We hire out robot cells to machine shops and build that equipment ourselves. We need a relocatable, enclosed robot cell with a ceiling-mounted six-joint arm, which our fitters can move from one customer to the next.

1. Volume: 30 cells a year.
2. The arm carries 10 kg, gripper included, out to full reach. Its wrist centre reaches at least 1.0 m from the arm's first axis. Tools mate with an ISO 9409-1-31.5-4-M5 flange. Repeatability is ±0.1 mm.
3. The whole arm can shift across the cell by at least 600 mm, at 0.75 m/s, so that one taught posture serves several fixtures.
4. Work surface: at least 1.3 × 1.0 m, 0.8 to 1.0 m above the floor. Our fixtures use 8 mm pins on a 50 mm grid and M8 screws on a 100 mm grid. Finished parts leave through an opening of at least 180 × 250 mm and are caught below.
5. Ready for work with guards closed, the cell stays within 3.0 m long, 1.6 m wide and 2.9 m high, and under 2.5 t.
6. Our trucks lift it on forks of 160 × 50 mm at 640 mm centres. Fitters roll it the last metres. It then stands level without floor anchors.
7. People can see in but not reach in. The front opens at least 600 mm wide and 1,200 mm high. Every movable guard stays locked until all axes stand still (ISO 10218-2, ISO 14119).
8. Supply: 230 V single phase, 16 A, at most 3 kW, and air at 6 bar.
9. Arm and electrics are IP54, for machine halls.
10. The electrics can be serviced from outside the guarded space.

In house or through regular suppliers we have foundry work, machining, sheet metal, welding, plastics, printing, coating, electronics and the usual catalogue trade.

---

**What governs the design**

1. The hard case for the arm is 10 kg held level at full stretch. For the cell it is the sideways thrust when the hanging arm accelerates, because nothing may be bolted to the floor. Frequent moves add a third demand: the geometry must survive lifting.

**A frame heavy enough to stand free**

2. The travel drive can push with 2,700 N, 2.29 m above the floor: 2.7 × 2.29 = 6.2 kN m of tipping moment. The feet stand 470 mm either side of the middle.
   - A welded frame with about 30 m of 100 × 100 × 5 steel tube weighs some 450 kg. With roughly 700 kg of equipment it resists only 1,150 × 9.81 × 0.47 = 5.3 kN m, so it could tip. With the thrust cut to 1,800 N it still could: arm and open cabinet, out to the front, leave 5.3 − 1.6 = 3.7 kN m against 1.8 × 2.29 = 4.1.
   - A one-piece A356 casting of about 1,130 kg brings the cell to an estimated 1,840 kg and 8.5 kN m. It also has no bolted corners to settle after a move. I choose this, and limit the thrust to 1,800 N in the servo drive: at 2,700 N, arm and open cabinet, out to the front, would leave only 6.9 / 6.2 = 1.1 times.

3. Most outer walls are 35 mm and the base floor is 24 mm. The base opens forward and the roof is a tray under a lid. The two C-shaped end frames are channels, each closed by a bonded 3 mm sheet. No core is trapped, and the posts become cable conduits. Two Ø120 × 4 tubes tie the C-frames.

**True faces on an unmachined casting**

4. Facing a casting 2.5 m long and 2.4 m high needs a very large mill. I leave its seats as cast and level what sits on them. The table rests on 2 mm peel shims at 13 screws. The travel axis hangs on a 27 mm plate, which eight jack screws level in a roof pocket before epoxy grout fills the nominal 5 mm gap.

**Shifting a hanging arm**

5. The arm rides on two size 20 rails 156 mm apart, with ±330 mm of stroke. A2's peak of 398 N m puts about 398 / 0.156 = 2.6 kN on one rail, shared by two blocks.

6. Only 30 mm separates the axis plate from the slide plate. A 25 mm ball screw needs a nut about 40 mm across, so it doesn't fit. A 20 mm high ground rack does.
   - The 2.4 N m motor, 10:1 gearbox and 24 mm pinion radius give 2.4 × 10 / 0.024 = 1,000 N, or 900 N after losses.
   - At 0.75 m/s the motor turns at about 3,000 rpm.
   - Gearbox play is 3 arcmin × 24 mm = 0.02 mm, and the mesh adds 0.02 mm. Eccentrics behind the rack set that mesh.

**Joints that also carry the cables**

7. A2 and A3 are forks. One cheek takes the reducer's torque. The other holds a hollow trunnion for the cables, which runs in a 6814 bearing. A one-sided hinge would leave all the tilt on the reducer's bearing. The castings are A356, with 6.5 mm general walls in turret, upper arm and elbow.

8. Strain wave reducers keep play low. Ratings after losses are:

| Axis | Motor × ratio | Rated / peak, N m | Speed, °/s |
|---|---|---|---|
| A1 | 3.2 N m × 80 | 198 / 364 | 300 |
| A2 | 3.2 N m × 120 | 306 / 398 | 188 |
| A3 | 1.7 N m × 100 | 130 / 233 | 225 |
| A4 | 0.45 N m × 100 | 30 / 57 | 380 |
| A5 | 0.45 N m × 100 | 30 / 57 | 310 |
| A6 | 0.45 N m × 50 | 15 / 23 | 490 |

   - With the load's centre at the flange, A2 needs an estimated 259 N m at full stretch; every 100 mm beyond the flange adds 10 N m. At 100:1 its rating would be 255 N m, 2% too little to hold the load there continuously, so A2 has 120:1.
   - A3 carries the load with 10 × 9.81 × 0.601 = 59 N m. Forearm and wrist add about 35 N m.
   - A5's rating holds 98 N at up to 0.3 m from its axis, before the hand's own weight.

9. A motor on the A5 axis would make a stack of 72 + 30 = 102 mm in an 80 mm wrist fork. The motors of A5 and A6 therefore sit across the forearm and drive by toothed belts. Mitre gears turn A6's drive toward the flange.

10. The harness runs through A1 and A4 inside steel tubes, clear of the fast motor shafts. Loose loops give these two joints length to twist. I estimate 562 mm for A4: 185° / 0.562 m = 329°/m, against 360°/m for the cable.

**Guards and access**

11. The flat panes are 12 mm polycarbonate and the curved end is 5 mm. The front pane slides 700 mm. One lock holds it and two hold the end door; all release only after a relay has cut the drives and dropped the brakes, 0.5 s after the stop signal. That is a fixed delay, not a check of standstill: the longest stop of any axis must be worked out and fit within it, or a safe standstill signal must release the locks.
   - Four aluminium tubes, 40 × 20 × 3 mm, stiffen the end door's edges. Without them a 100 N pull would lift its lower corner 17 mm; a tube held at the two locks gives 100 × 310² × 1,197 / (3 × 69,000 × 18,900) = 2.9 mm.
   - Two screws on the rear post hold the rear pane's edge. They cut its free length from 1,510 to 510 mm, and its movement from as much as 21 mm to about 21 × (510 / 1,510)² = 2.4 mm.

12. The electrical cabinet rolls out 650 mm on slides rated 270 kg a pair, for about 130 kg. Its own energy chain lets it stay connected. The ratings of controller, travel drive and 24 V supply add up to 2,000 + 750 + 240 = 2,990 VA, before losses in the last two. I therefore cap the travel motor at 500 W in its servo drive.

**Making 30 a year**

- Frame and arm links: sand casting suits the number and the cored rooms. It asks for draft, open cores and bosses. The frame is drilled from templates; the arm's bearing and reducer seats are bored.
- Axis plate: milled in one set-up, so rails and rack share their alignment ribs.
- Cabinet, trough and brackets: laser-cut and folded sheet, with no forming tools.
- Hubs, shafts, motor housings and caps: turned; the shafts' seats are ground.
- Table halves: routed and drilled aluminium, tapped from below, reamed from above, then anodised.
- Panes: the flat ones are routed where they fit the table; the two widest are routed at a supplier's and drilled cold. The curved ones are routed and bent hot. The end door's tubes are sawn to length and bonded on with an elastic adhesive, since the pane grows more with heat.
- Belt cover and electrical boxes on the arm: printed nylon.
- Bought: reducers, motor elements, bearings, rails, rack, controller, drive, locks, cabinet slides, chains, castors and levelling shoes.

**Assembly and service**

1. Fit shoes, castors and fork pockets; close and tie the C-frames.
2. Build the travel axis on the bench, lift it into the roof, level, bolt and grout it.
3. Build motors and wrist, then join the arm while drawing the harness through. Clamp and earth the harness before closing the covers.
4. Pin and bolt the arm to the carriage. Fit trough, cabinet, tray and table.
5. Fit guards, recess panel, pendant and roof lid. Test earthing, brakes and stop circuit, then zero all axes.

For service, the cabinet rolls out, and caps and windows in the arm open onto plugs and clamps.

**Check against the brief**

| Need | Verdict |
|---|---|
| 30 a year | Met by the processes chosen, except for the frame: it needs a foundry able to pour over a tonne of aluminium. Can yours, 30 times a year? |
| 10 kg at full reach | Met by estimate: A2 needs 259 N m, and its 120:1 reducer is bought for 255 × 1.2 = 306 N m |
| Reach 1.0 m | Met: 25 + 560 + √(515² + 35²) = 1,101 mm |
| Tool flange | Met: Ø20 bore and Ø40 rim. The reducer's screws need a Ø60 foot, on which tools made for a Ø40 rim wouldn't centre, so that rim stands 6 mm proud of it. Eight screw pockets notch it and leave 211° to centre on |
| ±0.1 mm | To be tested; play in the travel drive is 0.04 mm |
| 600 mm at 0.75 m/s | Met: 660 mm at 0.75 m/s |
| Work surface and grids | Met: 1,442 × 1,196 mm before its tongue, 907 mm high. M8 threads from the top would take about a quarter of the 50 mm grid from the pins. They therefore start 12 mm down, below reamed pin seats, which leaves 25 − 12 = 13 mm; for a grip of 1.5 diameters, fixture screws must reach 12 + 12 = 24 mm into the table |
| Part opening | Met: 200 × 280 mm over a tray |
| Size | Met, with only 2 mm to spare in width: about 2.67 × 1.60 × 2.57 m over pendant, fittings, roof bar and roof stay. From cabinet locks to roof bar it is 733 + 865 = 1,598 mm; the bar stands 265 mm out at the rear, and must be sawn shorter where a casting comes out wide |
| Under 2.5 t | Met: an estimated 1,840 kg, specified as 2,000 kg |
| Fork lifting | Met for fit: pockets leave 190 × 65 mm under their screw heads, at 640 mm centres; the cast floor's strength is to be tested |
| Rolling | Missed on an uneven floor: it is 4.9 kN per castor if shared equally, against 7 kN, but the stiff frame can rest on two diagonal ones, at 2,000 × 9.81 / 2 = 9.8 kN each. It needs stronger castors, then a rolling test; the levelling shoes must retract by more than 5 mm |
| Free standing | Met by estimate: 8.5 kN m, less about 1.6 with the arm and the open cabinet out to the front. With the drive limited to 1,800 N that is 6.9 / (1.8 × 2.29) = 1.7 times the tipping moment |
| Front opening | Met: about 677 × 1,393 mm |
| Guard safety | Missed: fingers could get in at pane edges that flex, as below. The locks' delay is to be worked out, the rest to be tested; the arm could reach past the guards, so the controller's workspace monitor is set to keep it inside |
| Supply | Not shown: at an assumed 80% efficiency the full ratings would take 2,000 + (750 + 240) / 0.8 = 3,238 W. With the travel motor capped at 500 W it is 2,000 + (500 + 240) / 0.8 = 2,925 W, which leaves 500 × 0.9 / 0.75 = 600 N of thrust at full speed. Only 75 W remain, so the input must be measured, and the cap lowered if it exceeds 3 kW; air enters by a 6 bar dump valve |
| IP54 | To be tested |
| Outside service | Met for the cabinet; missed for the resolver board and I/O module on the arm, which are reached from inside. In the cabinet they would need many more wires to the arm: may they stay, if the cell is locked off for such work? |

The weak spots stay open until they are mended or tested:
- On its castors the cell has only 5 mm under the fork pockets, so it needs a smooth floor. Do your customers have one, or must it ride higher?
- A 100 N pull is estimated to move the other panes' free edges by up to 21 mm. Fingers could get in, so these edges need aluminium stiffeners, sized to keep them out under that pull. Their section has to be worked out, and how their ends are held, above all at the curved end, where the long straight edges have no frame behind them.
- The travel buffer takes about 45 of its 50 J with the drive at 900 N. At peak thrust it would be overloaded, so the controller holds the drive to 900 N over the last 50 mm at each end.
- A4's cable margin is thin and needs a cycle test.
- A4 and A6 have no hard stops. An overrun could overtwist A4's cables or wind up a gripper's hose, so both need stops, or safe position limits in the controller.

The model below doesn't have these pane stiffeners yet. I won't release it without them, stronger castors, limits for A4 and A6, and proof that the locks hold until every axis stands still, nor before you have answered on the foundry, the floors and the arm's resolver board and I/O module.

design.py (build123d, millimetres) builds the pieces and their assembly, and ends with product, the parts list, where each made piece names the folder of its shop programs. Its other words: bodies: what moves as one, the first standing still; joins: how the copies of a body hold; joints: a tree, each at 0 in the pose drawn; couples: gears, screws, belts and cables; cables: drawn only; order: each copy with the way it comes from, and how far; show: about six seconds of the product at work; yearly: how many are made in a year; spec: the ratings, loads, sizes and flows of such a product; drives: what moves each axis; tools: tool points with their payload; unit: two parts of one bought reducer or screw. Part 1 of 6:

FILE: design.py
"""Relocatable robot cell: a six-axis arm hangs from a linear axis under the roof of a one-piece frame."""

import math
from bisect import bisect
from functools import cache
from itertools import accumulate, cycle
from types import SimpleNamespace as Sizes

from build123d import *


# ------------------------------------------------------------------ shop standards
PITCH = {2.5: 0.45, 3: 0.5, 4: 0.7, 5: 0.8, 6: 1, 8: 1.25, 10: 1.5, 12: 1.75}  # ISO 261
TAP_DRILL = {2.5: 2.05, 3: 2.5, 4: 3.3, 5: 4.2, 6: 5, 8: 6.8, 10: 8.5, 12: 10.2}
CLEAR = {2.5: 2.9, 3: 3.4, 4: 4.5, 5: 5.5, 6: 6.6, 8: 9, 10: 11, 12: 13.5}  # ISO 273
SINK = {2.5: 5.5, 3: 6.5, 4: 8, 5: 10, 6: 11, 8: 15, 10: 18}  # DIN 974 counterbores
LEAD = 0.5  # lead-in chamfer
SLIP = 0.04  # a spigot is so much under its bore
TIGHT = 0.03  # a ground press seat is so much over its hub
BONDED = 0.02  # a seat that is too thin to press is so much under it, with a flat and retaining compound
FLOAT = 0.5  # end play of a loose bearing
SEAT = 0.01  # and a bearing seat, k5 or K7, so much tight on its ring
HOUSED = 0.02  # a large bore in light alloy, N7, is so much under its outer ring
CLINCH_HOLE = 6.4  # for a self-clinching nut M5
DRAFT = 1.5
UP, DOWN = Rot(0, 0, 0), Rot(180, 0, 0)
TO_X, FROM_X, TO_Y, FROM_Y = Rot(0, 90, 0), Rot(0, -90, 0), Rot(-90, 0, 0), Rot(90, 0, 0)  # turn a feature's Z that way

# ------------------------------------------------------------------ frame
LENGTH, WIDTH, HEIGHT, SOLE = 1600, 1200, 2475, 90
SIDE = WIDTH / 2
DECK, CEILING = 880, 2310
SKIN, FLOOR, WEB, RIM = 35, 24, 12, 25
FILLET, HAUNCH, FRAME_DRAFT = 10, 6, 2  # of the corners and walls of the frame's rooms
# The roof is a tray, open upward under a lid; a rib stands over each edge of the axis plate, with a notch for the cables
ROOF = Sizes(x=(RIM, 1405), floor=CEILING + 28, ribs=160, wells=1000, notch=(450, 130, 2380), lid=(1430, 1194, 2), screws=[(x, y) for x in (13, 715, 1417) for y in (-587, 587)])
# Each C-frame is a channel, open toward the other one; a bonded sheet closes it and is painted with the frame
C_POCKET = Sizes(web=28, boss=96, cover=3, windows=((742, 830), (2328, 2420)))
SHIM = Sizes(d=30, thick=2)  # peeled to suit, they level table and rails on the frame's cast faces
SLEEVE_DEPTH = 20
POST_X, POST_Y = 150, 130
POST_FACE, GATE = LENGTH - POST_X, SIDE - POST_Y
C_Z = (DECK + CEILING) / 2
C_OUTER, C_INNER, C_SHIFT, C_THICK = HEIGHT - C_Z, CEILING - C_Z, 180, 100
C_FACE = SIDE - C_THICK + C_POCKET.cover
SIDE_ARCH, END_ARCH = 550, 400
RECESS_Z = (140, 735)
TUBE_D, TUBE_WALL, TUBE_X, TUBE_RISE, DISC_T, PLUG_D = 120, 4, -590, 317, 15, 42
TUBE_SPOTS = [(TUBE_X, C_Z + way * TUBE_RISE) for way in (1, -1)]
SHOE = Sizes(long=165, wide=150, pad=28, spots=[(x, y) for x in (85, LENGTH - 85) for y in (-470, 470)], bolts=[(-25, 60), (25, 60)])
SHOE_WASHER = Sizes(bore=13, d=24, thick=2.5)  # ISO 7089: it keeps each shoe bolt's head off the cast skin
CASTOR = Sizes(wheel=66, tread=42, trail=30, plate=(130, 106), holes=(105, 80), lift=5, spots=[(x, y) for x in (290, LENGTH - 290) for y in (-505, 505)])
FORK = Sizes(wide=200, high=80, wall=5, long=1040, access=16, xs=(LENGTH / 2 - 320, LENGTH / 2 + 320), screws=[(x, y) for x in (-55, 55) for y in (-440, 440)])

# ------------------------------------------------------------------ table and guards
TABLE = Sizes(thick=25, split=750, half=598, tongue=LENGTH - 8, grid=50, cut=(200, 280), cut_y=290, edge=32)
TRAY = Sizes(wide=230, long=320, deep=50, lip=22, sheet=1.5)
CORNER_PLATE = Sizes(side=116, thick=3, screws=90, spots=[(60, way * 540) for way in (-1, 1)])
PANE_T, PANE_GAP = 12, 14  # all panes are polycarbonate
# A clear H-profile on each C-frame's pane takes the edge of the sliding or the rear pane, so that no slot opens between them
JOINER = Sizes(z=(907, 2298), web=3, glued=20, play=0.4, straight=15, mouth=(27, 3), lip=2.5)
PANE_NECK, PANE_HOLE = 12, 15  # a screw clamps its spacer's neck, and the pane can grow round it with heat
C_PANE_R, C_SCREW_R, C_SCREW_STEP = 810, 757, 27.3
C_SCREWS = [(-C_SCREW_R * math.cos(a), C_Z + C_SCREW_R * math.sin(a)) for a in (math.radians(k * C_SCREW_STEP) for k in range(-3, 4))]
END_PANE = Sizes(r=874, thick=5, wide=992, hole=10, start=0.2, end=89.4, blocks=(20, 33, 58, 80), block=(25, 25, 28))
SLIDER = Sizes(start=4, low=872, high=2335, travel=700)
ROLLER = Sizes(xs=(80, 880), d=24, wide=6, boss=1.5, axle=8)  # the sliding pane hangs on two pairs, which stay in the rail at full travel
REAR_SCREWS = [(x, z) for x in (80, 440, 800, 1160, 1520) for z in (DECK - 35, CEILING + 45)] + [(1520, z) for z in (1345, 1845)]  # the last two hold the pane's edge to the post
RAIL = Sizes(deep=36, slot=PANE_T + 1.5, lift=4, wall=3, track=6, chamber=46, lower=(825, 905), upper=(2300, 2405), xs=(260, 680, 1120, 1560), screw=22)
END_DOOR = Sizes(y=(-515, 515), z=(850, 2355), thick=12, gap=3, hinge_y=520, hinges=(1163, 1603, 2043), lock_y=-498, locks=(1160, 2047))
DOOR_BUMPER = Sizes(d=10, stem=5, deep=7, zs=(865, 2335))  # the end door shuts on two, which are pushed into blind holes
DOOR_TUBE = Sizes(size=(40, 20, 3), inset=3, ys=(-456, 470))  # four stiffen the end door's edges, clear of its locks, handle and hinges
HANDLE = Sizes(holes=180, z=1610, high=55, seat=14, plate=3, slider_x=1540, door_y=-500)
HINGE = Sizes(long=62, leaf=26, thick=5, knuckle=13, holes=38, reach=17)

# ------------------------------------------------------------------ cabinet and pendant
CABINET = Sizes(x=(128, 1432), z=(SOLE + FLOOR + 19, 815), front=-692, deep=600, sheet=2.5, lip=24, travel=650)
DOOR = Sizes(low=115, deep=34, sheet=2, dip=20, gap=2, hinges=(168, 755), lock_x=190, locks=(162, 767))
RUNNER = Sizes(long=660, wide=76, thick=19, web=3, y=-590, z=178, screws=(-290, -100, 100, 290), bracket=5, foot=60, foot_screw=40)  # upright three-member slides
RELEASE = Sizes(y=-665, z=105, d=12, lever=(16, 4), inset=11)  # a bar under the cabinet joins the slides' lock levers, so that one hand frees both
PENDANT = Sizes(y=-432, top=792, tilt=21, wide=260, long=325, thick=46)
PANEL = Sizes(half=GATE - 4, z=(RECESS_Z[0] + 3, RECESS_Z[1] - 3), entry=(385, 225), sheet=2)
PANEL_SCREWS = [(y, z) for y in (-285, -95, 95, 285) for z in (167, 665)] + [(y, z) for y in (-285, 285) for z in (333, 499)]

# ------------------------------------------------------------------ seventh axis
AXIS_X, AXIS_Y, STROKE = LENGTH / 2, 10, 330
# The axis plate lies in a pocket of the roof. Jack screws level it, and two milled ribs align rails and rack. Epoxy grout beds it: a foam seal round
# the plate shuts the pocket, and the grout is run in from the roof's tray until it rises in the four vents
AXIS_PLATE = Sizes(wide=320, long=1160, thick=27, rib=3, pocket=20, grout=5, thread=14, screws=[(x, y) for x in (-147, 147) for y in (-540, -270, 0, 270, 540)],
                   jacks=[(x, y) for x in (-147, 147) for y in (-405, -135, 135, 405)])
GROUT = Sizes(gap=5, seal=(7, 12), rise=25, ports=[(16, 0, y) for y in (-290, 290)] + [(12, x, y) for x in (-152, 152) for y in (-572, 572)])
GUIDE = Sizes(x=78, long=1110, wide=20, high=17.5, stack=30, pitch=60, thread=6, block=(44, 78), block_y=170, holes=(32, 36))  # size 20 profile rail
RACK = Sizes(module=2, teeth=24, face=20, back=20, count=140, y=-80, pitch=125, hole=7, backlash=0.02)  # ground
ECCENTRIC = Sizes(d=12, high=6, throw=1, room=2)  # one behind each of the rack's screws sets it into mesh, and takes up wear
OILER = Sizes(teeth=18, pitches=9, axle=12, collar=16)  # a soaked felt pinion oils the rack; the oil can reaches it over the slide plate's end
SLIDE_PLATE = Sizes(wide=266, long=440, thick=15, screws=[(x, y) for x in (-122, 122) for y in (-190, -160, -110, -80, 80, 110, 160, 190)])
CARRIAGE = Sizes(high=143, half=108, foot=110, knee=(200, 100), wall=9, floor=18, flange=14, window=(170, 30, 88), rib_y=135, rib_foot=50, rib=8)
TROUGH = Sizes(x=(298, 490), y=(-430, 440), floor=2066, lip=55, sheet=3, window=(110, 50), window_z=2105)
CHAIN = Sizes(wide=160, thick=44, link=62, bend_y=-140, fixed_y=170, moving_y=110, end=6)
POCKET_TOP = CEILING + AXIS_PLATE.pocket
GUIDE_Z = POCKET_TOP - AXIS_PLATE.grout - AXIS_PLATE.thick
SLIDE_Z = GUIDE_Z - GUIDE.stack
FOOT_Z = SLIDE_Z - SLIDE_PLATE.thick - CARRIAGE.high

SHOULDER, SHOULDER_AHEAD, UPPER_ARM, FOREARM, FOREARM_ASIDE, HAND = 400, 25, 560, 515, 35, 86
POSE = {"A1": 54, "A2": -130, "A3": -83, "A4": 0, "A5": 61, "A6": 0}
LIMITS = {"A1": (-170, 170), "A2": (-190, 45), "A3": (-120, 156), "A4": (-185, 185), "A5": (-120, 120), "A6": (-350, 350)}

# Each link lies along its own X, with Y forward and Z along the hinge toward the drive side.
# Rows: x, rear and front edge in Y, depth below and above the parting
TURRET_ROWS = [(207, -102, 102, 102, 102, 2), (235, -102, 101, 107, 107, 2.3), (260, -100, 88, 115, 115, 3), (285, -97, 72, 122, 122, 4.2),
               (305, -93, 69, 125, 125, 5), (330, -89, 79, 126, 126, 6), (360, -78, 101, 126, 126, 6), (387, -72, 108, 126, 126, 6)]
UPPER_ROWS = [(0, -82, 82, 100, 100, 6), (35, -82, 76, 98, 98, 6), (77, -81, 56, 93, 93, 5.5), (140, -78, 39, 86, 86, 5), (216, -73, 32, 84, 84, 4.5),
              (300, -69, 30, 93, 93, 5), (387, -66, 37, 109, 109, 6), (465, -67, 52, 114, 114, 7.5), (525, -70, 67, 114, 114, 8), (UPPER_ARM, -70, 70, 114, 114, 8)]
ELBOW_ROWS = [(0, -81, 73, 86, 86, 6), (30, -84, 70, 85, 85, 6), (55, -85, 55, 80, 80, 4.5), (75, -85, 31, 66, 66, 3), (92, -85, 18, 54, 54, 2.2), (106, -85, 15, 50, 50, 2)]
FOREARM_ROWS = [(107, -49, 49, 49, 49, 2), (150, -49, 49, 50, 50, 2), (205, -50, 50, 57, 55, 2.6), (270, -50, 50, 70, 59, 4), (380, -49, 49, 72, 60, 5),
                (450, -47, 47, 72, 61, 5.5), (FOREARM, -44, 44, 72, 61, 6)]
WALL = 6.5
BASE = Sizes(high=205, d=198, foot=210, foot_t=20, bolts=175, pins=60, seat=17, pocket=(140, 184), neck=(110, 88, 85, 140), screws=(78, 42))
BOX = Sizes(flange=8, deep=58, plate=(124, 150), plate_x=100, plate_t=3, wall=4)
SHOULDER_GAP, ELBOW_GAP, RUNNING = 90, 78, 2  # half the room in each fork, and the air beside the barrel
TURRET_FLOOR = [(290, -140), (290, 40), (245, 140)]
UPPER_THROAT, FOREARM_THROAT, WRIST_GAP = 415, 447, (-34, 46)
CHEEK = Sizes(thick=34, web=8, pocket=108, pilot=84, circle=96, flange=8, boss=122, screws=12)
CAP_D, CAP_RISE = 120, 13
OVAL = (50, 22)
COVER = Sizes(start=217, face=-43, wall=2.5, window=(252, 40, 44), screws=[(x, way * y) for x, y in ((238, 32), (349, 37), (470, 34)) for way in (1, -1)])  # the plugs of A4 are reached through the window
PAD = Sizes(x=(222, 436), z=53, box_screws=[(x, y) for x in (312, 418) for y in (-26, 26)], bracket_screws=[(238, 12), (276, 12)], lead=(349, 0),
            window=(365, 88, 60))  # under the I/O box it lays the plugs of A5 and A6 open
WRIST = Sizes(d=82, nose=46, room=42, hub_seat=54, hub_pilot=48, hub_circle=58, hub_d=68, sleeve=28, sleeve_circle=34)
BELT = Sizes(teeth=24, pitch=3, d=22.2, wide=6, pulley=9, bore=5, shoulder=8, a5=(203.5, -61.5), a6=(128.5, -51.5), thick=1.3, slack=1)  # 3M belts: centre distance and plane
IDLER = Sizes(xs=(349, 432), y=16.4, d=24, wide=8, cam=14, throw=2.5, post=10, lift=4.5)  # eccentric rollers take up 0.5 to 1.9 of slack
MITRE = Sizes(teeth=24, toe=8.5, heel=12, body=16, hub=22, bore=12)  # module 1
TOOL = Sizes(d=60, shoulder=8, seat=4.5, rim=40, circle=31.5, bore=20, pin=5)  # ISO 9409-1-31.5-4-M5, with seven threads; the rim stands on a wider foot, where the reducer's screws sit

HAND_HOLE = Sizes(at=(205, -21), d=62, face=84)  # in the upper arm's far side, for threading the harness
KEY_HOLE = Sizes(d=76, rim=88, face=293)  # the key reaches the screws of A1 through the turret's floor, and a plug then seals it
# Every link grips the harness, so that it twists between clamps and never at a plug. Each loop clamp is drawn shut from outside by its screw
CLAMP = Sizes(at=(262, -20), seat=77, spot=85.5, thread=7, bore=17, small_bore=13, wide=12, boss=14)  # at: in the upper arm; small_bore: in elbow and forearm
CLAMP_RISE = 17.5
BRIDGE = Sizes(x=8, y=-40, wide=18, harness=36)  # cast across the base's open foot
# Each clamp's foot in its link, and how far under the foot its screw's head lies
CLAMPS = {"carriage": (Pos(BRIDGE.harness - CLAMP_RISE, BRIDGE.y) * TO_X * Rot(0, 0, 90), 9.5), "upper arm": (Pos(*CLAMP.at, -CLAMP.seat), CLAMP.spot - CLAMP.seat),
          "elbow": (Pos(64, -FOREARM_ASIDE - CLAMP_RISE, -26.5) * TO_Y * Rot(0, 0, 90), 28.5), "forearm": (Pos(224, 0, -CLAMP_RISE), 18.5)}
SADDLE = Sizes(x=-44, height=20, ear=4)  # the turret's clamp lies in the slot of its trunnion
# An earth screw of its own in each link that holds a motor or the harness; turret and upper arm have theirs on the trunnion. Z points off the face, Y along the lug
EARTHS = {"carriage": Pos(BRIDGE.x, BRIDGE.y, -45) * FROM_X * Rot(0, 0, 180), "trunnion": Pos(20, 31) * Rot(0, 0, 90),
          "elbow": Pos(ELBOW_ROWS[-1][0] - 12, -FOREARM_ASIDE - 8, 26) * FROM_X, "forearm": Pos(262, -31, COVER.face) * DOWN * Rot(0, 0, 180)}
# A gauge pin through two reamed holes, or a key in two notches (A4), finds each axis's zero: A2 at -90, A3 at 90, the others at 0
ZERO = Sizes(pin=4, deep=5, base=(230, -7.5), fork=49, notch=(42, 2), wrist=33, hand=27, hand_pin=3)

# Flat strain wave units with crossed roller bearing, sizes 40, 32, 20 and 17; A4 has the hollow size 20, whose bearing takes 187 N m
GEAR_40 = Sizes(name="Large", size=40, d=126, long=52, lip=4, circle=117, screw=5, count=12, out=100, out_t=22, out_circle=57, out_screw=8, out_count=8, bore=30, grams=3600)
GEAR_32 = Sizes(name="Medium", size=32, d=112, long=43, lip=4, circle=104, screw=4, count=12, out=84, out_t=18, out_circle=57, out_screw=8, out_count=8, bore=30, grams=2400)
GEAR_20 = Sizes(name="Small", size=20, d=70, long=30, lip=3, circle=64, screw=3, count=8, out=52, out_t=13, out_circle=30, out_screw=5, out_count=6, bore=16, grams=650)
GEAR_H = Sizes(name="Hollow", size=20, d=90, long=33, lip=3, circle=84, screw=3, count=12, out=70, out_t=13, out_circle=30, out_screw=5, out_count=6, bore=21, grams=950)
GEAR_17 = Sizes(name="Hand", size=17, d=62, long=26, lip=0.5, circle=56, screw=3, count=8, out=46, out_t=10, out_circle=40, out_screw=3, out_count=8, bore=16, grams=460)
# Frameless servomotors with brake and resolver; the two larger ones share shield, brake and resolver
BIG = dict(shaft=35, bore=28, can=94, stator=82, air=54, bearing=47, seal=42, flange=8, screw=3, brake=76, brake_t=18, brake_circle=66, resolver=52, plug=9, socket=(18, 14, 12.5))
MOTOR_L = Sizes(name="Large", rear="Large", gear=GEAR_40, stack=38, tube=26, **BIG)
MOTOR_M = Sizes(name="Medium", rear="Large", gear=GEAR_32, stack=24, **BIG)
LITTLE = dict(stack=22, flange=6, screw=2.5, brake_t=14, plug=6, socket=(9, 12, 11))
MOTOR_H = Sizes(name="Hollow", rear="Hollow", gear=GEAR_H, shaft=25, bore=21, tube=20, can=66, stator=57, air=36, bearing=37, seal=33, brake=55, brake_circle=49, resolver=38, **LITTLE)
MOTOR_S = Sizes(name="Small", rear="Small", gear=GEAR_20, shaft=20, bore=0, can=57, stator=48, air=30, bearing=32, seal=28, brake=47, brake_circle=41, resolver=32, **LITTLE)
SHIM_T, ROTOR_PLAY, BRAKE_GAP = 0.5, 0.04, 0.25  # a shim behind the rear bearing is picked to leave the rotor this play, well within the brake's gap
SPIGOT, CENTRING = 2.5, 1  # a motor centres in its reducer, the brake in the end shield, and the resolver in the brake
END_CAP = Sizes(flange=2, wall=1.5, gap=0.5, bush=5, stem=5, resolver_turn=36)
CABLE_TUBE = Sizes(wall=1, seal=8)
SEAL_T, BEARING_T, FRONT_WALL, SHIELD_T, RESOLVER_T, RESOLVER_FLANGE, WAVE_T = 4, 7, 12, 7, 11, 2.5, 12
for motor in (MOTOR_L, MOTOR_M, MOTOR_H, MOTOR_S):
    motor.length = FRONT_WALL + motor.stack + 6
    motor.circle = (motor.can + motor.stator) / 2
    motor.overall = motor.length + SHIELD_T + motor.brake_t + RESOLVER_T
    motor.dome = motor.resolver + 2 * END_CAP.wall
    motor.lead = motor.dome / 2 + 3  # the radius at which the leads run from the socket to the stator
SUPPORT = (70, 90, 10)  # bearing 6814
WRIST_SUPPORT = (40, 52, 7)  # bearing 6808
WRIST_BEARING = (12, 21, 5)  # bearing 6801
INPUT_BEARING, INPUT_LIP = (4, 16, 5), 1.5  # bearing 634 locates the input shaft of A5
NEEDLE = (5, 9, 9)  # needle bearing HK 0509 takes the pull of its belt
# Where each reducer's back lies in the link that holds it
A1_BACK = TURRET_ROWS[0][0] + 2 - GEAR_40.long
A2_BACK = SHOULDER_GAP - 1 - GEAR_40.long
A3_BACK = ELBOW_GAP - 1 - GEAR_32.long
A4_BACK = ELBOW_ROWS[-1][0] - 2 + GEAR_H.long
A5_BACK = WRIST_GAP[1] - 1 - GEAR_20.long


# ================================================================== features
def corners(points):
    """A face through points (x, y); a third number rounds that corner."""
    with BuildSketch() as face:
        with BuildLine():
            ends = []
            for a, b, c in zip(points[-1:] + points[:-1], points, points[1:] + points[:1]):
                at, back, on = Vector(b[:2]), (Vector(a[:2]) - Vector(b[:2])).normalized(), (Vector(c[:2]) - Vector(b[:2])).normalized()
                radius, half = b[2] if len(b) > 2 else 0, math.radians(back.get_angle(on)) / 2
                ends.append((at + back * radius / math.tan(half), at + on * radius / math.tan(half)))
                if radius:
                    ThreePointArc(ends[-1][0], at + (back + on).normalized() * radius * (1 / math.sin(half) - 1), ends[-1][1])
            for (_, start), (end, _) in zip(ends, ends[1:] + ends[:1]):
                if (end - start).length > 1e-6:
                    Line(start, end)
        make_face()
    found = face.sketch.face()
    return found if found.normal_at().Z > 0 else -found


def rounded(wide, long, r, x=0, y=0):
    return corners([(x + i * wide / 2, y + j * long / 2, r) for i, j in ((-1, -1), (1, -1), (1, 1), (-1, 1))])


def section(*points, lead=LEAD):
    """Half the section of a round piece through (diameter, z), its outside corners chamfered."""
    ring = [Vector(d / 2, z) for d, z in points]
    sense = sum(a.cross(b).Z for a, b in zip(ring, ring[1:] + ring[:1]))
    outline = []
    for a, b, c in zip(ring[-1:] + ring[:-1], ring, ring[1:] + ring[:1]):
        size = min(lead, (b - a).length * 0.4, (c - b).length * 0.4)
        if size >= 0.1 and b.X > 0 and (b - a).cross(c - b).Z * sense > 0 and abs((b - a).normalized().dot((c - b).normalized())) < 0.01:
            outline += [b + (a - b).normalized() * size, b + (c - b).normalized() * size]
        else:
            outline.append(b)
    return Face(Wire.make_polygon([(p.X, 0, p.Y) for p in outline]))


def round_solid(*points):
    return Solid.revolve(section(*points, lead=0), 360, Axis.Z)


def rod(d, z0, z1, mode=Mode.ADD):
    add(Solid.make_cylinder(d / 2, abs(z1 - z0), Plane((0, 0, min(z0, z1)))), mode=mode)


def block(x, y, z, mode=Mode.ADD):
    add(Solid.make_box(*(abs(b - a) for a, b in (x, y, z)), Plane((min(x), min(y), min(z)))), mode=mode)


def hole(d, depth):
    rod(d, -depth, 0, Mode.SUBTRACT)


def tapped(size, depth, through=False):
    """A thread, plain at its major diameter; a blind one is drilled three pitches deeper."""
    pilot = [] if through else [(TAP_DRILL[size], -depth), (TAP_DRILL[size], -depth - 3 * PITCH[size])]
    add(round_solid((0, 0), (size, 0), (size, -depth), *pilot, (0, pilot[-1][1] if pilot else -depth)), mode=Mode.SUBTRACT)


def counterbored(size, depth, sunk):
    add(round_solid((0, 0), (SINK[size], 0), (SINK[size], -sunk), (CLEAR[size], -sunk), (CLEAR[size], -depth), (0, -depth)), mode=Mode.SUBTRACT)


def seat(d, depth):
    """A bore with a lead-in."""
    add(round_solid((0, 0), (d + 2 * LEAD, 0), (d, -LEAD), (d, -depth), (0, -depth)), mode=Mode.SUBTRACT)


def boss(d, z0, z1):
    """A cast boss, d across at its tip z1, with draft."""
    add(round_solid((0, z0), (d + 2 * abs(z1 - z0) * math.tan(math.radians(DRAFT)), z0), (d, z1), (0, z1)))


def drafted(face, half, taper=DRAFT):
    """A cast rib or lug on the parting, with draft both ways."""
    upper = extrude(face, half, dir=(0, 0, 1), taper=taper, mode=Mode.PRIVATE).solid()
    add([upper, upper.mirror(Plane.XY)])


def circle_of(d, count, z=0, start=None):
    """Places on a bolt circle; they straddle the X axis unless start says otherwise."""
    return [Rot(0, 0, (180 / count if start is None else start) + k * 360 / count) * Pos(d / 2, 0, z) for k in range(count)]


def grid_of(x, y, z=0):
    return [Pos(i * x / 2, j * y / 2, z) for i in (-1, 1) for j in (-1, 1)]


def flange(sheet, a, b, angle, reach, t, outline=None):
    """Bends a flange up (or down) from the edge a to b of a sheet that lies on a plane, to the edge's left. Gives the flange's plane."""
    along = (Vector(b) - Vector(a))
    edge = Plane(sheet.from_local_coords(a), sheet.x_dir * along.X + sheet.y_dir * along.Y, sheet.z_dir)
    pivot = Axis(edge.from_local_coords((0, 0, 2 * t if angle > 0 else -t)), edge.x_dir * math.copysign(1, angle))
    add(Solid.revolve(edge * Face(Wire.make_polygon([(0, 0, 0), (along.length, 0, 0), (along.length, 0, t), (0, 0, t)])), abs(angle), pivot))
    hinge = Pos(0, 0, 2 * t if angle > 0 else -t)
    leaf = Plane(edge.location * hinge * Rot(angle, 0, 0) * hinge.inverse())
    extrude(leaf * (outline or corners([(0, 0), (along.length, 0), (along.length, reach), (0, reach)])), t, dir=leaf.z_dir)
    return leaf


def quarter(x, middle, half, deep, n):
    """A quarter of a link's outline, from the parting to its crown; it leans in by the draft."""
    lean = math.tan(math.radians(DRAFT)) * min(1, (n - 2) / 0.4) * abs(deep / half)
    turns = [k * math.pi / 400 for k in range(201)]
    fine = [Vector(x, middle + half * (1 - lean * t) * round(math.cos(a), 12) ** (2 / n), deep * t) for a in turns for t in [math.sin(a) ** (2 / n)]]
    run = [0, *accumulate((b - a).length for a, b in zip(fine, fine[1:]))]
    spots = [(bisect(run, s := run[-1] * k / 7) - 1, s) for k in range(1, 7)]
    points = [fine[0], *(fine[i] + (fine[i + 1] - fine[i]) * ((s - run[i]) / (run[i + 1] - run[i])) for i, s in spots), fine[-1]]
    ways = [way.normalized() * (run[-1] / 7) for way in (Vector(0, -lean * half, deep), Vector(0, -half, 0))]
    return Edge.make_spline(points, ways, parameters=list(range(8)), scale=False)


def even(rows):
    """Rows at even steps, on curves that pass through the given ones, start and end level, and never overshoot."""
    rates = [[(v - u) / (b[0] - a[0]) for u, v in zip(a, b)] for a, b in zip(rows, rows[1:])]
    slopes = [[0] * 6, *([2 * p * q / (p + q) if p * q > 0 else 0 for p, q in zip(a, b)] for a, b in zip(rates, rates[1:])), [0] * 6]
    count, out = max(10, round((rows[-1][0] - rows[0][0]) / 26)), []
    for i in range(count + 1):
        x = rows[0][0] + i * (rows[-1][0] - rows[0][0]) / count
        k = min(bisect([row[0] for row in rows], x), len(rows) - 1) - 1
        h = rows[k + 1][0] - rows[k][0]
        t = (x - rows[k][0]) / h
        out.append([x] + [(1 + 2 * t) * (1 - t) ** 2 * a + t * (1 - t) ** 2 * h * p + t * t * (3 - 2 * t) * b + t * t * (t - 1) * h * q
                          for a, b, p, q in zip(rows[k], rows[k + 1], slopes[k], slopes[k + 1])][1:])
    return out


def link(rows, wall=0, barrels=()):
    """A smooth solid along X through rows, or the room inside its wall. barrels: the ends (0, -1) that close round about Z."""
    if wall:
        slope = lambda k, i: 0 if k in (0, len(rows) - 1) else (rows[k + 1][i] - rows[k - 1][i]) / (rows[k + 1][0] - rows[k - 1][0])
        rows = [(row[0], *(row[i] + wall * math.hypot(1, slope(k, i)) * (1 if i == 1 else -1) for i in range(1, 5)), row[5]) for k, row in enumerate(rows)]
    rows = even(rows)
    outlines = [[quarter(x, (y0 + y1) / 2, way * (y1 - y0) / 2, deep, max(n, 2)) for way, deep in ((1, above), (-1, above), (-1, -below), (1, -below))]
                for x, y0, y1, below, above, n in rows]
    faces = [face for face in Solid.make_loft([Wire(edges) for edges in outlines]).faces() if face.geom_type != GeomType.PLANE]
    for end in (0, -1):
        pivot = Axis((rows[end][0], (rows[end][1] + rows[end][2]) / 2, 0), (0, 0, -1 if end else 1))
        faces += [Face.revolve(edge, 180, pivot) for edge in outlines[end][::3]] if end in barrels else [Face(Wire(outlines[end]))]
    return Solid(Shell(faces)).fix()


def emboss(skin, x, y, turn):
    """The raised oval on both sides of a link."""
    oval = Solid.extrude(Pos(x, y) * Rot(0, 0, turn) * Face(Wire(Edge.make_ellipse(OVAL[0] / 2, OVAL[1] / 2))), (0, 0, 200))
    raised = skin.moved(Pos(0, 0, 1.2)).intersect(oval).solids()[0]
    add([raised, raised.mirror(Plane.XY)])


# ================================================================== the arm's castings
# Bosses for the plugs that close the zeroing points: x, y, top
STUDS = {"turret": [(459, -43, SHOULDER_GAP + 13)], "upper arm": [(66, -68, 82)], "elbow": [(4, 84, 22), (94, -2, 48)], "forearm": [(117, 3, 52)]}
GAUGE_Y, GAUGE_LONG, GAUGE_DOWEL, GAUGE_SCREW = -129, 45, -8, 8  # the zeroing gauge of A1 hangs under the base's neck
GAUGE_X, LUG_Y = BASE.neck[0] + BASE.neck[1] - 2, -112  # the corners of the turret's cast lug pass it with 5 to spare
SPIKE = Sizes(at=(236, 85), radii=(17, 4), long=42)  # the end stop of A1: it meets the gauge's holder just past either end of the range
A4_ACCESS, ELBOW_BACK = 42, -78  # a capped bore lets the key reach the screws of A4 and the earth screw


def studs(name):
    for x, y, top in STUDS[name]:
        with Locations((x, y, top)):
            rod(11, 0, 8, Mode.SUBTRACT)
            tapped(5, 8)


def clamp_boss(body):
    """What a link's room leaves standing under a clamp's foot"""
    with Locations(CLAMPS[body][0]):
        rod(CLAMP.boss, -CLAMPS[body][1] - 8, 0, Mode.SUBTRACT)


def clamp_hole(body, sunk):
    foot, grip = CLAMPS[body]
    with Locations(foot * Pos(0, 0, -grip - sunk) * DOWN):
        counterbored(5, grip + sunk + 1, sunk)


def earth_thread(body, wall):
    with Locations(EARTHS[body]):
        tapped(5, wall + 1, through=True)


def zeroing_notch(way):
    """Across the rim of a face at the seam of A4, along X"""
    start, deep = ZERO.notch
    block((way * start, way * (start + 12)), (-ZERO.pin / 2, ZERO.pin / 2), (-deep, 0), Mode.SUBTRACT)
    with Locations((way * start, 0)):
        hole(ZERO.pin, deep)


def reducer_seat(motor, back, mouth, ring):
    """Bore, shoulder and threads for a reducer with its motor behind it, along Z"""
    gear, shoulder = motor.gear, back - motor.flange
    with Locations((0, 0, mouth)):
        seat(gear.d, mouth - shoulder)
    rod(motor.can + 1, shoulder - ring - 1, shoulder, Mode.SUBTRACT)
    with Locations(circle_of(gear.circle, gear.count, shoulder)):
        tapped(gear.screw, ring + 1, through=True)


def support_seat(face, zero):
    """The seat of a barrel's support bearing, and its zeroing hole at that angle"""
    with Locations(Pos(0, 0, -face) * DOWN):
        seat(SUPPORT[1] - HOUSED, SUPPORT[2])
        hole(SUPPORT[1] - 7, SUPPORT[2] + 4)
    with Locations(Rot(0, 0, zero) * Pos(ZERO.fork, 0, -face) * DOWN):
        hole(ZERO.pin, ZERO.deep)


def cheek_seats(x, y, gap):
    """Pocket, pilot and threads in both cheeks of a fork"""
    for side in (UP, DOWN):
        with Locations(Pos(x, y) * side):
            with Locations((0, 0, gap + CHEEK.thick)):
                rod(CHEEK.boss - 1, 0, 4, Mode.SUBTRACT)
                seat(CHEEK.pocket, CHEEK.thick - CHEEK.web)
            with Locations((0, 0, gap + CHEEK.web)):
                seat(CHEEK.pilot, CHEEK.web + 1)
                with Locations(circle_of(CHEEK.circle, CHEEK.screws) if side is UP else circle_of(CHEEK.circle, CHEEK.screws // 2)):
                    tapped(5, CHEEK.web + 1, through=True)
    with Locations(Pos(x + ZERO.fork, y, -gap - CHEEK.web) * DOWN):
        hole(ZERO.pin, CHEEK.web + 1)


def neck_outline(inset=0):
    """The outline of the base's connector neck, in X and Z."""
    x, long, deep, _ = BASE.neck
    edges = [quarter(0, 0, a * (long - inset), b * (deep - inset), 3.4) for a, b in ((1, 1), (-1, 1), (-1, -1), (1, -1))]
    return Pos(x, 0, 0) * Rot(0, 0, 90) * Face(Wire(edges))


NECK_SCREWS = [(BASE.neck[0] + i * BASE.screws[0], j * BASE.screws[1]) for i in (-1, 1) for j in (-1, 1)] + [(BASE.neck[0], j * 78) for j in (-1, 1)]


@cache
def base_skin():
    half = BASE.foot / 2
    with BuildPart() as skin:
        drafted(corners([(-4, -half), (BASE.foot_t, -half), (BASE.foot_t, half), (-4, half)]), half)
        with Locations(TO_X):
            rod(BASE.foot * 1.35, 0, BASE.foot_t, Mode.INTERSECT)
            rod(BASE.d, 2, BASE.high)
        extrude(neck_outline(7), BASE.neck[3] - 5, dir=(0, -1, 0))
        add(Solid.make_loft([Pos(0, y - BASE.neck[3], 0) * neck_outline(inset).outer_wire() for y, inset in ((30, 8), (24, 0), (0, 0))], ruled=True))
    return skin.part


@cache
def base_room():
    ring = A1_BACK - MOTOR_L.flange - 14
    with BuildPart() as room:
        extrude(neck_outline(14), BASE.neck[3] + 10, dir=(0, -1, 0))
        with Locations(Pos(BASE.high - 16, GAUGE_Y, 0) * TO_Y):
            block((-14, 14), (-14, 14), (-30, 40), Mode.SUBTRACT)
        with Locations(TO_X):
            rod(BASE.d, ring, BASE.high, Mode.SUBTRACT)
            rod(BASE.pocket[1], -10, ring)
            add(round_solid((BASE.pocket[0], ring + 12), (BASE.pocket[1], ring + 12), (BASE.pocket[1], BASE.high + 10), (BASE.pocket[0], BASE.high + 10)))
        extrude(rounded(BRIDGE.harness - CLAMP_RISE - BRIDGE.x, BRIDGE.wide, 3, (BRIDGE.harness - CLAMP_RISE + BRIDGE.x) / 2, BRIDGE.y), BASE.d / 2, both=True, mode=Mode.SUBTRACT)
    return room.part


@cache
def make_base():
    with BuildPart() as base:
        add(base_skin())
        add(base_room(), mode=Mode.SUBTRACT)
        with Locations(TO_X):
            reducer_seat(MOTOR_L, A1_BACK, BASE.high, 14)
            with Locations(grid_of(BASE.bolts, BASE.bolts, BASE.foot_t + 1)):
                counterbored(10, BASE.foot_t + 1, BASE.foot_t + 1 - BASE.seat)
        with Locations([Pos(0, way * BASE.bolts / 2, way * BASE.pins) * FROM_X for way in (1, -1)]):
            hole(6, 10)
        with Locations([Pos(x, -BASE.neck[3], z) * FROM_Y for x, z in NECK_SCREWS]):
            tapped(5, 12)
        with Locations(Pos(GAUGE_X, GAUGE_Y, 0) * TO_X):
            block((-40, 40), (-15, 15), (0, 4), Mode.SUBTRACT)
            tapped(GAUGE_SCREW, 22, through=True)
            with Locations((GAUGE_DOWEL, 0)):
                hole(ZERO.pin, 7)
        clamp_hole("carriage", 1)
        earth_thread("carriage", BRIDGE.harness - CLAMP_RISE - BRIDGE.x)
    return base.part


def turret_gap(grown=0):
    """The room between the turret's cheeks."""
    with BuildPart() as gap:
        floor = [(x - grown, y, *([30] if y == TURRET_FLOOR[1][1] else [])) for x, y in TURRET_FLOOR]
        drafted(corners([*floor, (500, floor[-1][1]), (500, floor[0][1])]), SHOULDER_GAP + grown, 1)
        if not grown:
            with Locations(TO_X):
                rod(KEY_HOLE.rim, KEY_HOLE.face - 10, KEY_HOLE.face, Mode.SUBTRACT)
    return gap.part


@cache
def turret_skin():
    body = link(TURRET_ROWS, barrels=(-1,))
    with BuildPart() as skin:
        add(body)
        emboss(body, 272, 4, 90)
        for side in (UP, DOWN):
            with Locations(Pos(SHOULDER, SHOULDER_AHEAD) * side):
                boss(CHEEK.boss - 1.5, SHOULDER_GAP + 10, SHOULDER_GAP + CHEEK.thick)
        drafted(corners([(214, -80), (214, LUG_Y, 5), (288, LUG_Y, 5), (288, -80)]), 22)
        with Locations(Pos(SPIKE.at) * TO_Y):
            Cone(*SPIKE.radii, SPIKE.long, align=(Align.CENTER, Align.CENTER, Align.MIN))
        for x, y, top in STUDS["turret"]:
            with Locations((x, y)):
                boss(22, 0, top)
    return skin.part


@cache
def turret_room():
    with BuildPart() as room:
        add(link(TURRET_ROWS, WALL, barrels=(-1,)))
        add(turret_gap(CHEEK.web), mode=Mode.SUBTRACT)
        split(bisect_by=Plane.YZ.offset(TURRET_ROWS[0][0] + 14))
        for x, y, top in STUDS["turret"]:
            with Locations((x, y)):
                rod(20, 0, top + 30, Mode.SUBTRACT)
        with Locations(TO_X):
            rod(KEY_HOLE.d, 260, 300)
    return room.part


@cache
def make_turret():
    sole = TURRET_ROWS[0][0]
    with BuildPart() as turret:
        add(turret_skin())
        add(turret_gap(), mode=Mode.SUBTRACT)
        add(turret_room(), mode=Mode.SUBTRACT)
        cheek_seats(SHOULDER, SHOULDER_AHEAD, SHOULDER_GAP)
        with Locations(Pos(sole, 0, 0) * FROM_X):
            seat(GEAR_40.out + SLIP, 2)
            hole(GEAR_40.bore, 15)
            with Locations(circle_of(GEAR_40.out_circle, GEAR_40.out_count)):
                hole(CLEAR[8], 15)
        with Locations(Pos(ZERO.base[0], LUG_Y, ZERO.base[1]) * FROM_Y):
            hole(ZERO.pin, 2 * ZERO.deep)
        studs("turret")
    return turret.part


def upper_gap(grown=0):
    """The room between the cheeks of the upper arm's fork."""
    half, throat = ELBOW_GAP + grown, UPPER_THROAT - grown
    with BuildPart() as gap:
        extrude(Plane.XZ * corners([(throat, 0), (throat + 1.5, -half, 30 + grown), (UPPER_ARM + 95, -half), (UPPER_ARM + 95, half), (throat + 1.5, half, 30 + grown)]), 95, both=True)
    return gap.part


@cache
def upper_skin():
    body, face = link(UPPER_ROWS, barrels=(0, -1)), SHOULDER_GAP - RUNNING
    with BuildPart() as skin:
        add(body)
        emboss(body, 135, -8, 15)
        emboss(body, 459, 4, 0)
        for side in (UP, DOWN):
            with Locations(side):
                block((-100, 200), (-100, 100), (face, face + 20), Mode.SUBTRACT)
            with Locations(Pos(UPPER_ARM, 0) * side):
                boss(CHEEK.boss - 1.5, ELBOW_GAP + 10, ELBOW_GAP + CHEEK.thick)
        for x, y, top in STUDS["upper arm"]:
            with Locations((x, y)):
                boss(14, top - 16, top)
    return skin.part


def barrel_walls(motor, back, face, ring, outside):
    """What the room in a barrel leaves standing: both end walls, the reducer's seat and the bearing's boss"""
    for side in (UP, DOWN):
        with Locations(side):
            block((-100, 200), (-100, 100), (face - WALL, face + 20), Mode.SUBTRACT)
    rod(outside, back - motor.flange - ring, face, Mode.SUBTRACT)
    rod(SUPPORT[1] + 14, -face, -face + SUPPORT[2] + 3, Mode.SUBTRACT)


@cache
def upper_room():
    with BuildPart() as room:
        add(link(UPPER_ROWS, WALL, barrels=(0, -1)))
        add(upper_gap(CHEEK.web), mode=Mode.SUBTRACT)
        barrel_walls(MOTOR_L, A2_BACK, SHOULDER_GAP - RUNNING, 14, GEAR_40.d + 28)
        for x, y, top in STUDS["upper arm"]:
            with Locations((x, y)):
                rod(16, top - 16, top, Mode.SUBTRACT)
        with Locations(CLAMP.at):
            rod(16, -CLAMP.seat - 16, -CLAMP.seat, Mode.SUBTRACT)
    return room.part


@cache
def make_upper_arm():
    face = SHOULDER_GAP - RUNNING
    with BuildPart() as arm:
        add(upper_skin())
        add(upper_gap(), mode=Mode.SUBTRACT)
        add(upper_room(), mode=Mode.SUBTRACT)
        reducer_seat(MOTOR_L, A2_BACK, face, 14)
        support_seat(face, 0)
        cheek_seats(UPPER_ARM, 0, ELBOW_GAP)
        with Locations(Pos(*HAND_HOLE.at, -HAND_HOLE.face - 2) * DOWN):
            hole(HAND_HOLE.d, 14)
        clamp_hole("upper arm", 5)
        studs("upper arm")
    return arm.part


@cache
def elbow_skin():
    face = ELBOW_GAP - RUNNING
    with BuildPart() as skin:
        add(link(ELBOW_ROWS, barrels=(0,)))
        for side in (UP, DOWN):
            with Locations(side):
                block((-100, 200), (-100, 100), (face, face + 20), Mode.SUBTRACT)
        with Locations(Pos(0, -FOREARM_ASIDE) * TO_X):
            rod(A4_ACCESS + 9, ELBOW_BACK, -30)
        (x, y, top), (nose_x, nose_y, nose_top) = STUDS["elbow"]
        drafted(corners([(x - 36, 58), (x, y + 28, 16), (x + 36, 58)]), top)
        with Locations((nose_x, nose_y)):
            boss(14, nose_top - 22, nose_top)
    return skin.part


@cache
def elbow_room():
    with BuildPart() as room:
        add(link(ELBOW_ROWS, WALL, barrels=(0,)))
        barrel_walls(MOTOR_M, A3_BACK, ELBOW_GAP - RUNNING, 12, GEAR_32.d + 14)
        split(bisect_by=Plane.YZ.offset(ELBOW_ROWS[-1][0] - 12), keep=Keep.BOTTOM)
        with Locations(Pos(0, -FOREARM_ASIDE) * TO_X):
            rod(A4_ACCESS - 2.5, ELBOW_BACK - 1, 70)
        clamp_boss("elbow")
    return room.part


@cache
def make_elbow_housing():
    face = ELBOW_GAP - RUNNING
    with BuildPart() as elbow:
        add(elbow_skin())
        add(elbow_room(), mode=Mode.SUBTRACT)
        reducer_seat(MOTOR_M, A3_BACK, face, 12)
        support_seat(face, -90)
        with Locations(Pos(ELBOW_ROWS[-1][0], -FOREARM_ASIDE) * TO_X):
            seat(GEAR_H.out + SLIP, 2)
            hole(MOTOR_H.tube, 13)
            with Locations(circle_of(GEAR_H.out_circle, GEAR_H.out_count)):
                hole(CLEAR[5], 13)
            zeroing_notch(1)
        with Locations(Pos(ELBOW_BACK, -FOREARM_ASIDE) * FROM_X):
            seat(A4_ACCESS, 7)
        studs("elbow")
        clamp_hole("elbow", 5)
        earth_thread("elbow", 10)
    return elbow.part


BELT_MOTORS = [FOREARM - BELT.a5[0], FOREARM - BELT.a6[0]]
AIR_X = 349  # the air outlet on the forearm's back
DIMPLES = [(158, -33, 34), (158, 33, 34), (254, 38, 49), (446, -36, 53), (446, 36, 53), (466, -36, 53)]


def forearm_gap():
    """The room between the cheeks of the forearm's fork."""
    low, high = WRIST_GAP
    with BuildPart() as gap:
        extrude(Plane.XZ * corners([(FOREARM_THROAT, 0), (FOREARM_THROAT + 1, low, 8), (FOREARM + 65, low), (FOREARM + 65, high), (FOREARM_THROAT + 1, high, 8)]), 70, both=True)
    return gap.part


@cache
def forearm_body():
    return link(FOREARM_ROWS, barrels=(-1,))


def slab(x0, x1, z, way):
    """What lies beyond z between two stations of the forearm; its ends have draft."""
    return Solid.extrude(Plane.XZ.offset(-70) * corners([(x0, z), (x1, z), (x1 + 2, z + way * 40), (x0 - 2, z + way * 40)]), (0, -140, 0))


@cache
def forearm_skin():
    with BuildPart() as skin:
        add(forearm_body())
        add(slab(COVER.start, FOREARM + 60, COVER.face, -1), mode=Mode.SUBTRACT)
        add(slab(*PAD.x, PAD.z, 1), mode=Mode.SUBTRACT)
        for x, y, top in STUDS["forearm"]:
            with Locations((x, y)):
                boss(13, top - 12, top)
    return skin.part


@cache
def forearm_room():
    with BuildPart() as room:
        add(link(FOREARM_ROWS, 5.5))
        block((A4_BACK + MOTOR_H.flange + 10, FOREARM_THROAT - 6), (-60, 60), (-70, PAD.z - 7), Mode.INTERSECT)
        block((COVER.start - 7, FOREARM), (-60, 60), (-80, COVER.face + 13), Mode.SUBTRACT)
        clamp_boss("forearm")
    return room.part


def plug_window(window):
    x, long, wide = window
    return rounded(long, wide, 9, x)


def zeroing_slot():
    with BuildSketch() as slot:
        with Locations((FOREARM - 47, 3)):
            SlotOverall(30, 16, rotation=90)
    return slot.face()

@cache
def make_forearm():
    root = FOREARM_ROWS[0][0]
    with BuildPart() as arm:
        add(forearm_skin())
        add(forearm_gap(), mode=Mode.SUBTRACT)
        add(forearm_room(), mode=Mode.SUBTRACT)
        with Locations(FROM_X):
            reducer_seat(MOTOR_H, -A4_BACK, -root, 10)
            with Locations((0, 0, -root)):
                zeroing_notch(-1)
        extrude(Pos(0, 0, COVER.face) * plug_window(COVER.window), 14, mode=Mode.SUBTRACT)
        with Locations(Pos(FOREARM - ZERO.wrist, 0, COVER.face) * DOWN):
            hole(ZERO.pin, 10)
        for x in BELT_MOTORS:
            with Locations(Pos(x, 0, COVER.face) * DOWN):
                seat(GEAR_20.d, MOTOR_S.flange)
                hole(MOTOR_S.can + 1, 14)
                with Locations(circle_of(GEAR_20.circle, GEAR_20.count, -MOTOR_S.flange)[::2]):
                    tapped(3, 8, through=True)
        with Locations(Pos(FOREARM, 0, COVER.face) * DOWN):
            seat(WRIST_SUPPORT[1] - HOUSED, WRIST_SUPPORT[2])
            hole(WRIST_SUPPORT[1] - 4, 10)
        with Locations([Pos(x, y, COVER.face) * DOWN for x, y in COVER.screws]):
            tapped(3, 14, through=True)
        with Locations([Pos(x, IDLER.y, COVER.face) * DOWN for x in IDLER.xs]):
            tapped(4, 14, through=True)
        with Locations((FOREARM, 0, WRIST.hub_seat)):
            rod(WRIST.hub_d + 1, 0, 10, Mode.SUBTRACT)
            seat(WRIST.hub_pilot, 9)
            with Locations(circle_of(WRIST.hub_circle, 12)):
                tapped(3, 9, through=True)
        with Locations([(x, y, PAD.z) for x, y in PAD.box_screws + PAD.bracket_screws]):
            tapped(4, 9, through=True)
        extrude(Pos(0, 0, PAD.z) * plug_window(PAD.window), -9, mode=Mode.SUBTRACT)
        clamp_hole("forearm", 7)
        earth_thread("forearm", 13)
        for x, y, floor in DIMPLES:
            with Locations((x, y)):
                rod(12, floor, 70, Mode.SUBTRACT)
        extrude(Pos(0, 0, 56) * zeroing_slot(), 10, mode=Mode.SUBTRACT)
        with Locations(Pos(AIR_X, -52, 0) * FROM_Y):
            counterbored(8, 12, 4)
        studs("forearm")
    return arm.part


@cache
def wrist_skin():
    with BuildPart() as skin:
        boss(WRIST.d - 2, 0, WRIST_GAP[1] - RUNNING)
        with Locations(DOWN):
            boss(WRIST.d - 2 + 2 * 11 * math.tan(math.radians(DRAFT)), 0, -WRIST_GAP[0] - 1)
        with Locations(TO_X):
            rod(GEAR_17.d + 1, 10, WRIST.nose)
    return skin.part


@cache
def make_wrist_housing():
    with BuildPart() as wrist:
        add(wrist_skin())
        with Locations((0, 0, WRIST_GAP[1] - RUNNING)):
            seat(GEAR_20.d, WRIST_GAP[1] - RUNNING - A5_BACK)
        with Locations((0, 0, A5_BACK)):
            hole(WRIST.room, A5_BACK + MITRE.hub - 1)
            with Locations(circle_of(GEAR_20.circle, GEAR_20.count)):
                tapped(3, 7.5)
        with Locations(Pos(0, 0, WRIST_GAP[0] + 1) * DOWN):
            seat(WRIST.sleeve, 14)
            with Locations(circle_of(WRIST.sleeve_circle, 4)):
                tapped(3, 7.5)
            with Locations((-ZERO.wrist, 0)):
                hole(ZERO.pin, ZERO.deep)
        with Locations(Pos(WRIST.nose, 0, 0) * TO_X):
            seat(30, 2)
            hole(WRIST_BEARING[1], WRIST.nose - MITRE.hub)
            hole(WRIST_BEARING[1] - 3, WRIST.nose - 17)
            with Locations(circle_of(GEAR_17.circle, GEAR_17.count)):
                tapped(3, 8.5)
    return wrist.part


@cache
def carriage_body(wall=0):
    """The carriage's tub, or the room in it. It opens upward, with draft."""
    high, (knee_y, knee_z), floor = CARRIAGE.high, CARRIAGE.knee, CARRIAGE.floor if wall else 0
    lean = high * math.tan(math.radians(DRAFT))
    low = CARRIAGE.foot + (knee_y - CARRIAGE.foot) * floor / knee_z - wall * 1.35
    with BuildPart() as tub:
        half = [(low, floor, 6), (knee_y - wall, knee_z + wall * 0.4, 70 - wall), (knee_y + 2 - wall, high)]
        extrude(Plane.YZ * corners(half + [(-y, *rest) for y, *rest in half[::-1]]), 150, both=True)
        half = [(CARRIAGE.half - lean - wall, 0), (CARRIAGE.half - wall, high)]
        extrude(Plane.XZ * corners(half + [(-x, z) for x, z in half[::-1]]), 250, both=True, mode=Mode.INTERSECT)
    return tub.part


def carriage_window():
    wide, low, high = CARRIAGE.window
    return Plane.YZ * corners([(-wide / 2 - 15, low, 9), (wide / 2 + 15, low, 9), (0, high + 4, 14)])


@cache
def carriage_casting():
    with BuildPart() as carriage:
        add(carriage_body())
        with BuildSketch(Plane.XY.offset(CARRIAGE.high)):
            RectangleRounded(SLIDE_PLATE.wide, SLIDE_PLATE.long - 16, 12)
        extrude(amount=-CARRIAGE.flange, taper=DRAFT)
        inner, top = CARRIAGE.half - 8, CARRIAGE.high - CARRIAGE.flange + 1
        levels = ((CARRIAGE.rib_foot, CARRIAGE.half - 3, CARRIAGE.rib), (top, SLIDE_PLATE.wide / 2 - 3, CARRIAGE.rib + 4))
        gusset = Solid.make_loft([Wire.make_polygon([(inner, -thick / 2, z), (x, -thick / 2, z), (x, thick / 2, z), (inner, thick / 2, z)]) for z, x, thick in levels], ruled=True)
        with Locations([Pos(0, way * CARRIAGE.rib_y) * Rot(0, 0, turn) for way in (1, -1) for turn in (0, 180)]):  # gussets under the flange
            add(gusset)
        add(carriage_body(CARRIAGE.wall), mode=Mode.SUBTRACT)
    return carriage.part


@cache
def make_carriage():
    with BuildPart() as carriage:
        add(carriage_casting())
        extrude(carriage_window(), 120, both=True, mode=Mode.SUBTRACT)
        with Locations([(x, y, CARRIAGE.high) for x, y in SLIDE_PLATE.screws]):
            hole(CLEAR[8], CARRIAGE.flange + 1)
        with Locations([at * DOWN for at in grid_of(BASE.bolts, BASE.bolts)]):  # the arm's foot: 175 square, M10, a round and a diamond pin
            tapped(10, CARRIAGE.floor + 2, through=True)
        with Locations([Pos(way * BASE.pins, way * BASE.bolts / 2) * DOWN for way in (1, -1)]):
            hole(6, 10)
    return carriage.part


# ================================================================== motors and reducers, all
# A motor's Z runs from its flange toward the shaft's end; a reducer's from its back toward its output.
def shield_screws(motor, z):
    return [at * DOWN for at in circle_of(motor.circle, 4, z)]


def brake_screws(motor, z):
    return [at * DOWN for at in circle_of(motor.brake_circle, 3, z, 60)]


def resolver_plug(motor):
    return Rot(0, 0, END_CAP.resolver_turn) * Pos((motor.dome + motor.plug + 1) / 2, 0)


def make_motor_housing(motor):
    """A belt motor's flange centres in the forearm. The others' lies loose in the casting, and their spigot centres in the reducer."""
    gear, end = motor.gear, -motor.length
    flange_d, spigot = gear.d - (SLIP if motor is MOTOR_S else 0.5), gear.out - 2 - SLIP / 2
    front = [] if motor is MOTOR_S else [(motor.seal + 4, 0), (motor.seal + 4, SPIGOT), (spigot, SPIGOT), (spigot, 0)]
    with BuildPart() as housing:
        revolve(section((motor.seal, 0), *front, (flange_d, 0), (flange_d, -motor.flange), (motor.can, -motor.flange), (motor.can, end), (motor.stator, end),
                        (motor.stator, -FRONT_WALL - 2), (motor.stator - 4, -FRONT_WALL - 2), (motor.stator - 4, -FRONT_WALL), (motor.bearing, -FRONT_WALL),
                        (motor.bearing, BEARING_T - FRONT_WALL), (motor.shaft + 5, BEARING_T - FRONT_WALL), (motor.shaft + 5, -SEAL_T), (motor.seal, -SEAL_T)), Axis.Z)
        with Locations(circle_of(gear.circle, gear.count)):
            hole(CLEAR[gear.screw], motor.flange)
        with Locations(shield_screws(motor, end)):
            tapped(motor.screw, 6.5)
    return housing.part


SHIELD_BACK, SHIELD_SEAT = -SHIELD_T - CENTRING, 2 - BEARING_T - SHIM_T - ROTOR_PLAY


def make_end_shield(motor):
    """Z = 0 lies on the motor housing."""
    with BuildPart() as shield:
        revolve(section((motor.bearing, 2), (motor.stator - SLIP, 2), (motor.stator - SLIP, 0), (motor.can, 0), (motor.can, SHIELD_BACK), (motor.brake + SLIP, SHIELD_BACK),
                        (motor.brake + SLIP, -SHIELD_T), (motor.shaft + 5, -SHIELD_T), (motor.shaft + 5, SHIELD_SEAT), (motor.bearing, SHIELD_SEAT), lead=0.3), Axis.Z)
        with Locations(shield_screws(motor, SHIELD_BACK)):
            hole(CLEAR[motor.screw], -SHIELD_BACK)
        with Locations(brake_screws(motor, -SHIELD_T)):
            tapped(motor.screw, SHIELD_T + 2, through=True)
        with Locations((motor.lead, 0, 2)):
            hole(3.6, SHIELD_T + 2)
    return shield.part


def cap_depth(tube):
    return RESOLVER_T - RESOLVER_FLANGE + END_CAP.gap + (END_CAP.bush if tube else END_CAP.wall)


def make_end_cap(motor, tube=False):
    """It shuts in the resolver, carries the socket, and guides the tail of a cable tube. Z = 0 lies on the resolver's flange."""
    bore, floor, end = motor.tube + 2 if tube else 0, RESOLVER_FLANGE - RESOLVER_T - END_CAP.gap, -cap_depth(tube)
    with BuildPart() as cap:
        revolve(section((motor.resolver + SLIP, 0), (motor.can, 0), (motor.can, -END_CAP.flange), (motor.dome, -END_CAP.flange), (motor.dome, end), (bore, end), (bore, floor),
                        (motor.resolver + SLIP, floor), lead=0.3), Axis.Z)
        with Locations(circle_of(motor.brake_circle, 3, 0, 60)):
            hole(CLEAR[motor.screw], END_CAP.flange)
        with Locations((motor.lead, 0)):
            hole(END_CAP.stem, END_CAP.flange)
        with Locations(resolver_plug(motor)):
            hole(motor.plug + 0.5, END_CAP.flange)
    return cap.part


def make_tube_bush(motor):
    return ring(motor.tube + 0.1, motor.tube + 2 + TIGHT, 0, END_CAP.bush, lead=0.2)


def shaft_seats(motor, belt=None):
    """A motor shaft's diameters from its nose to its tail, each with the Z at which it starts and ends."""
    d, press, tail = motor.shaft + SEAT, motor.shaft - 1 + TIGHT, -motor.length - SHIELD_T - 1
    shoulder = belt and COVER.face - belt[1] - BELT.pulley / 2
    nose = [(BELT.bore - BONDED, shoulder + BELT.pulley, shoulder), (BELT.shoulder, shoulder, 1)] if belt else [(press, WAVE_T + 1, 1)]
    return [*nose, (d, 1, -FRONT_WALL), (motor.shaft + 3 - SLIP, -FRONT_WALL, 2 - motor.length), (d, 2 - motor.length, tail), (press, tail, -motor.overall)]


def make_motor_shaft(motor, belt=None):
    """Hollow, for a wave generator; or solid, with a stub whose shoulder sets the pulley's plane. The tail's flat drives the brake disc and clocks the resolver."""
    seats = shaft_seats(motor, belt)
    tip = seats[0][1]
    with BuildPart() as shaft:
        revolve(section((motor.bore, tip), *((d, z) for d, *ends in seats for z in ends), (motor.bore, -motor.overall), lead=0.3), Axis.Z)
        flat(BELT.bore if belt else motor.shaft - 1, seats[0][2] + 0.5, tip)
        flat(motor.shaft - 1, -motor.overall, seats[-1][1] - 0.5)
    return shaft.part


def make_bearing_shim(motor):
    """Z = 0 lies on the end shield's shoulder."""
    return ring(motor.bearing - 4, motor.bearing - 0.4, 0, SHIM_T, lead=0)


def make_sealing_cap(d, high):
    """Its rubber rim is 0.3 over the bore, as on a shaft seal."""
    with BuildPart() as cap:
        revolve(section((0, 0), (d + 0.3, 0), (d + 0.3, -high), (d - 4, -high), (d - 4, -2), (0, -2)), Axis.Z)
    return cap.part


def flat(d, z0, z1):
    """The flat that carries a hub's torque."""
    block((d / 2 - 0.5, d), (-d, d), (z0, z1), Mode.SUBTRACT)


def d_bore(d, z0, z1, flat_from):
    """A hub's bore, with its flat between the two Z of flat_from."""
    cutter = Solid.make_cylinder(d / 2, z1 - z0, Plane((0, 0, z0)))
    add(cutter.cut(Solid.make_box(d, 2 * d, flat_from[1] - flat_from[0], Plane((d / 2 - 0.48, -d, flat_from[0])))), mode=Mode.SUBTRACT)


def ring(bore, outside, z0, z1, lead=0.3):
    with BuildPart() as part:
        revolve(section((bore, z0), (outside, z0), (outside, z1), (bore, z1), lead=lead), Axis.Z)
    return part.part


def make_bearing_ring(bore, outside, width, outer):
    d, mid, ridge = bore + (outside - bore) / 3 + (0.2 if outer else -0.2), width / 2, (outside - bore) / 3
    race = [(d, 0), (d, mid - ridge / 2), (d + ridge, mid), (d, mid + ridge / 2), (d, width)]
    with BuildPart() as part:
        revolve(section(*race, *([(outside, width), (outside, 0)] if outer else [(bore, width), (bore, 0)]), lead=0.3), Axis.Z)
    return part.part


def make_stator(motor):
    """The lamination stack between its end turns."""
    turns, top = 4, -FRONT_WALL - 2
    low = top - motor.stack
    with BuildPart() as stator:
        revolve(section((motor.air + 3, top), (motor.stator - SLIP, top), (motor.stator - SLIP, low + turns), (motor.stator - 3, low + turns), (motor.stator - 3, low), (motor.air + 3, low),
                        (motor.air + 3, low + turns), (motor.air, low + turns), (motor.air, top - turns), (motor.air + 3, top - turns)), Axis.Z)
    return stator.part


def make_rotor(motor):
    return ring(motor.shaft + 3, motor.air - 1, -FRONT_WALL - motor.stack + 1, -FRONT_WALL - 5)


def make_lip_seal(shaft, outside):
    with BuildPart() as seal:
        revolve(section((outside, 0), (outside, -SEAL_T), (shaft + 3, -SEAL_T), (shaft, -1.6), (shaft, -1), (shaft + 2, -0.6),
                        (shaft + 3.6, -2.6), (outside - 2, -2.6), (outside - 2, 0), lead=0.3), Axis.Z)
    return seal.part


def make_shaft_seal(motor):
    return make_lip_seal(motor.shaft + SEAT, motor.seal)


def make_tube_seal(motor):
    return make_lip_seal(motor.tube, motor.tube + CABLE_TUBE.seal)
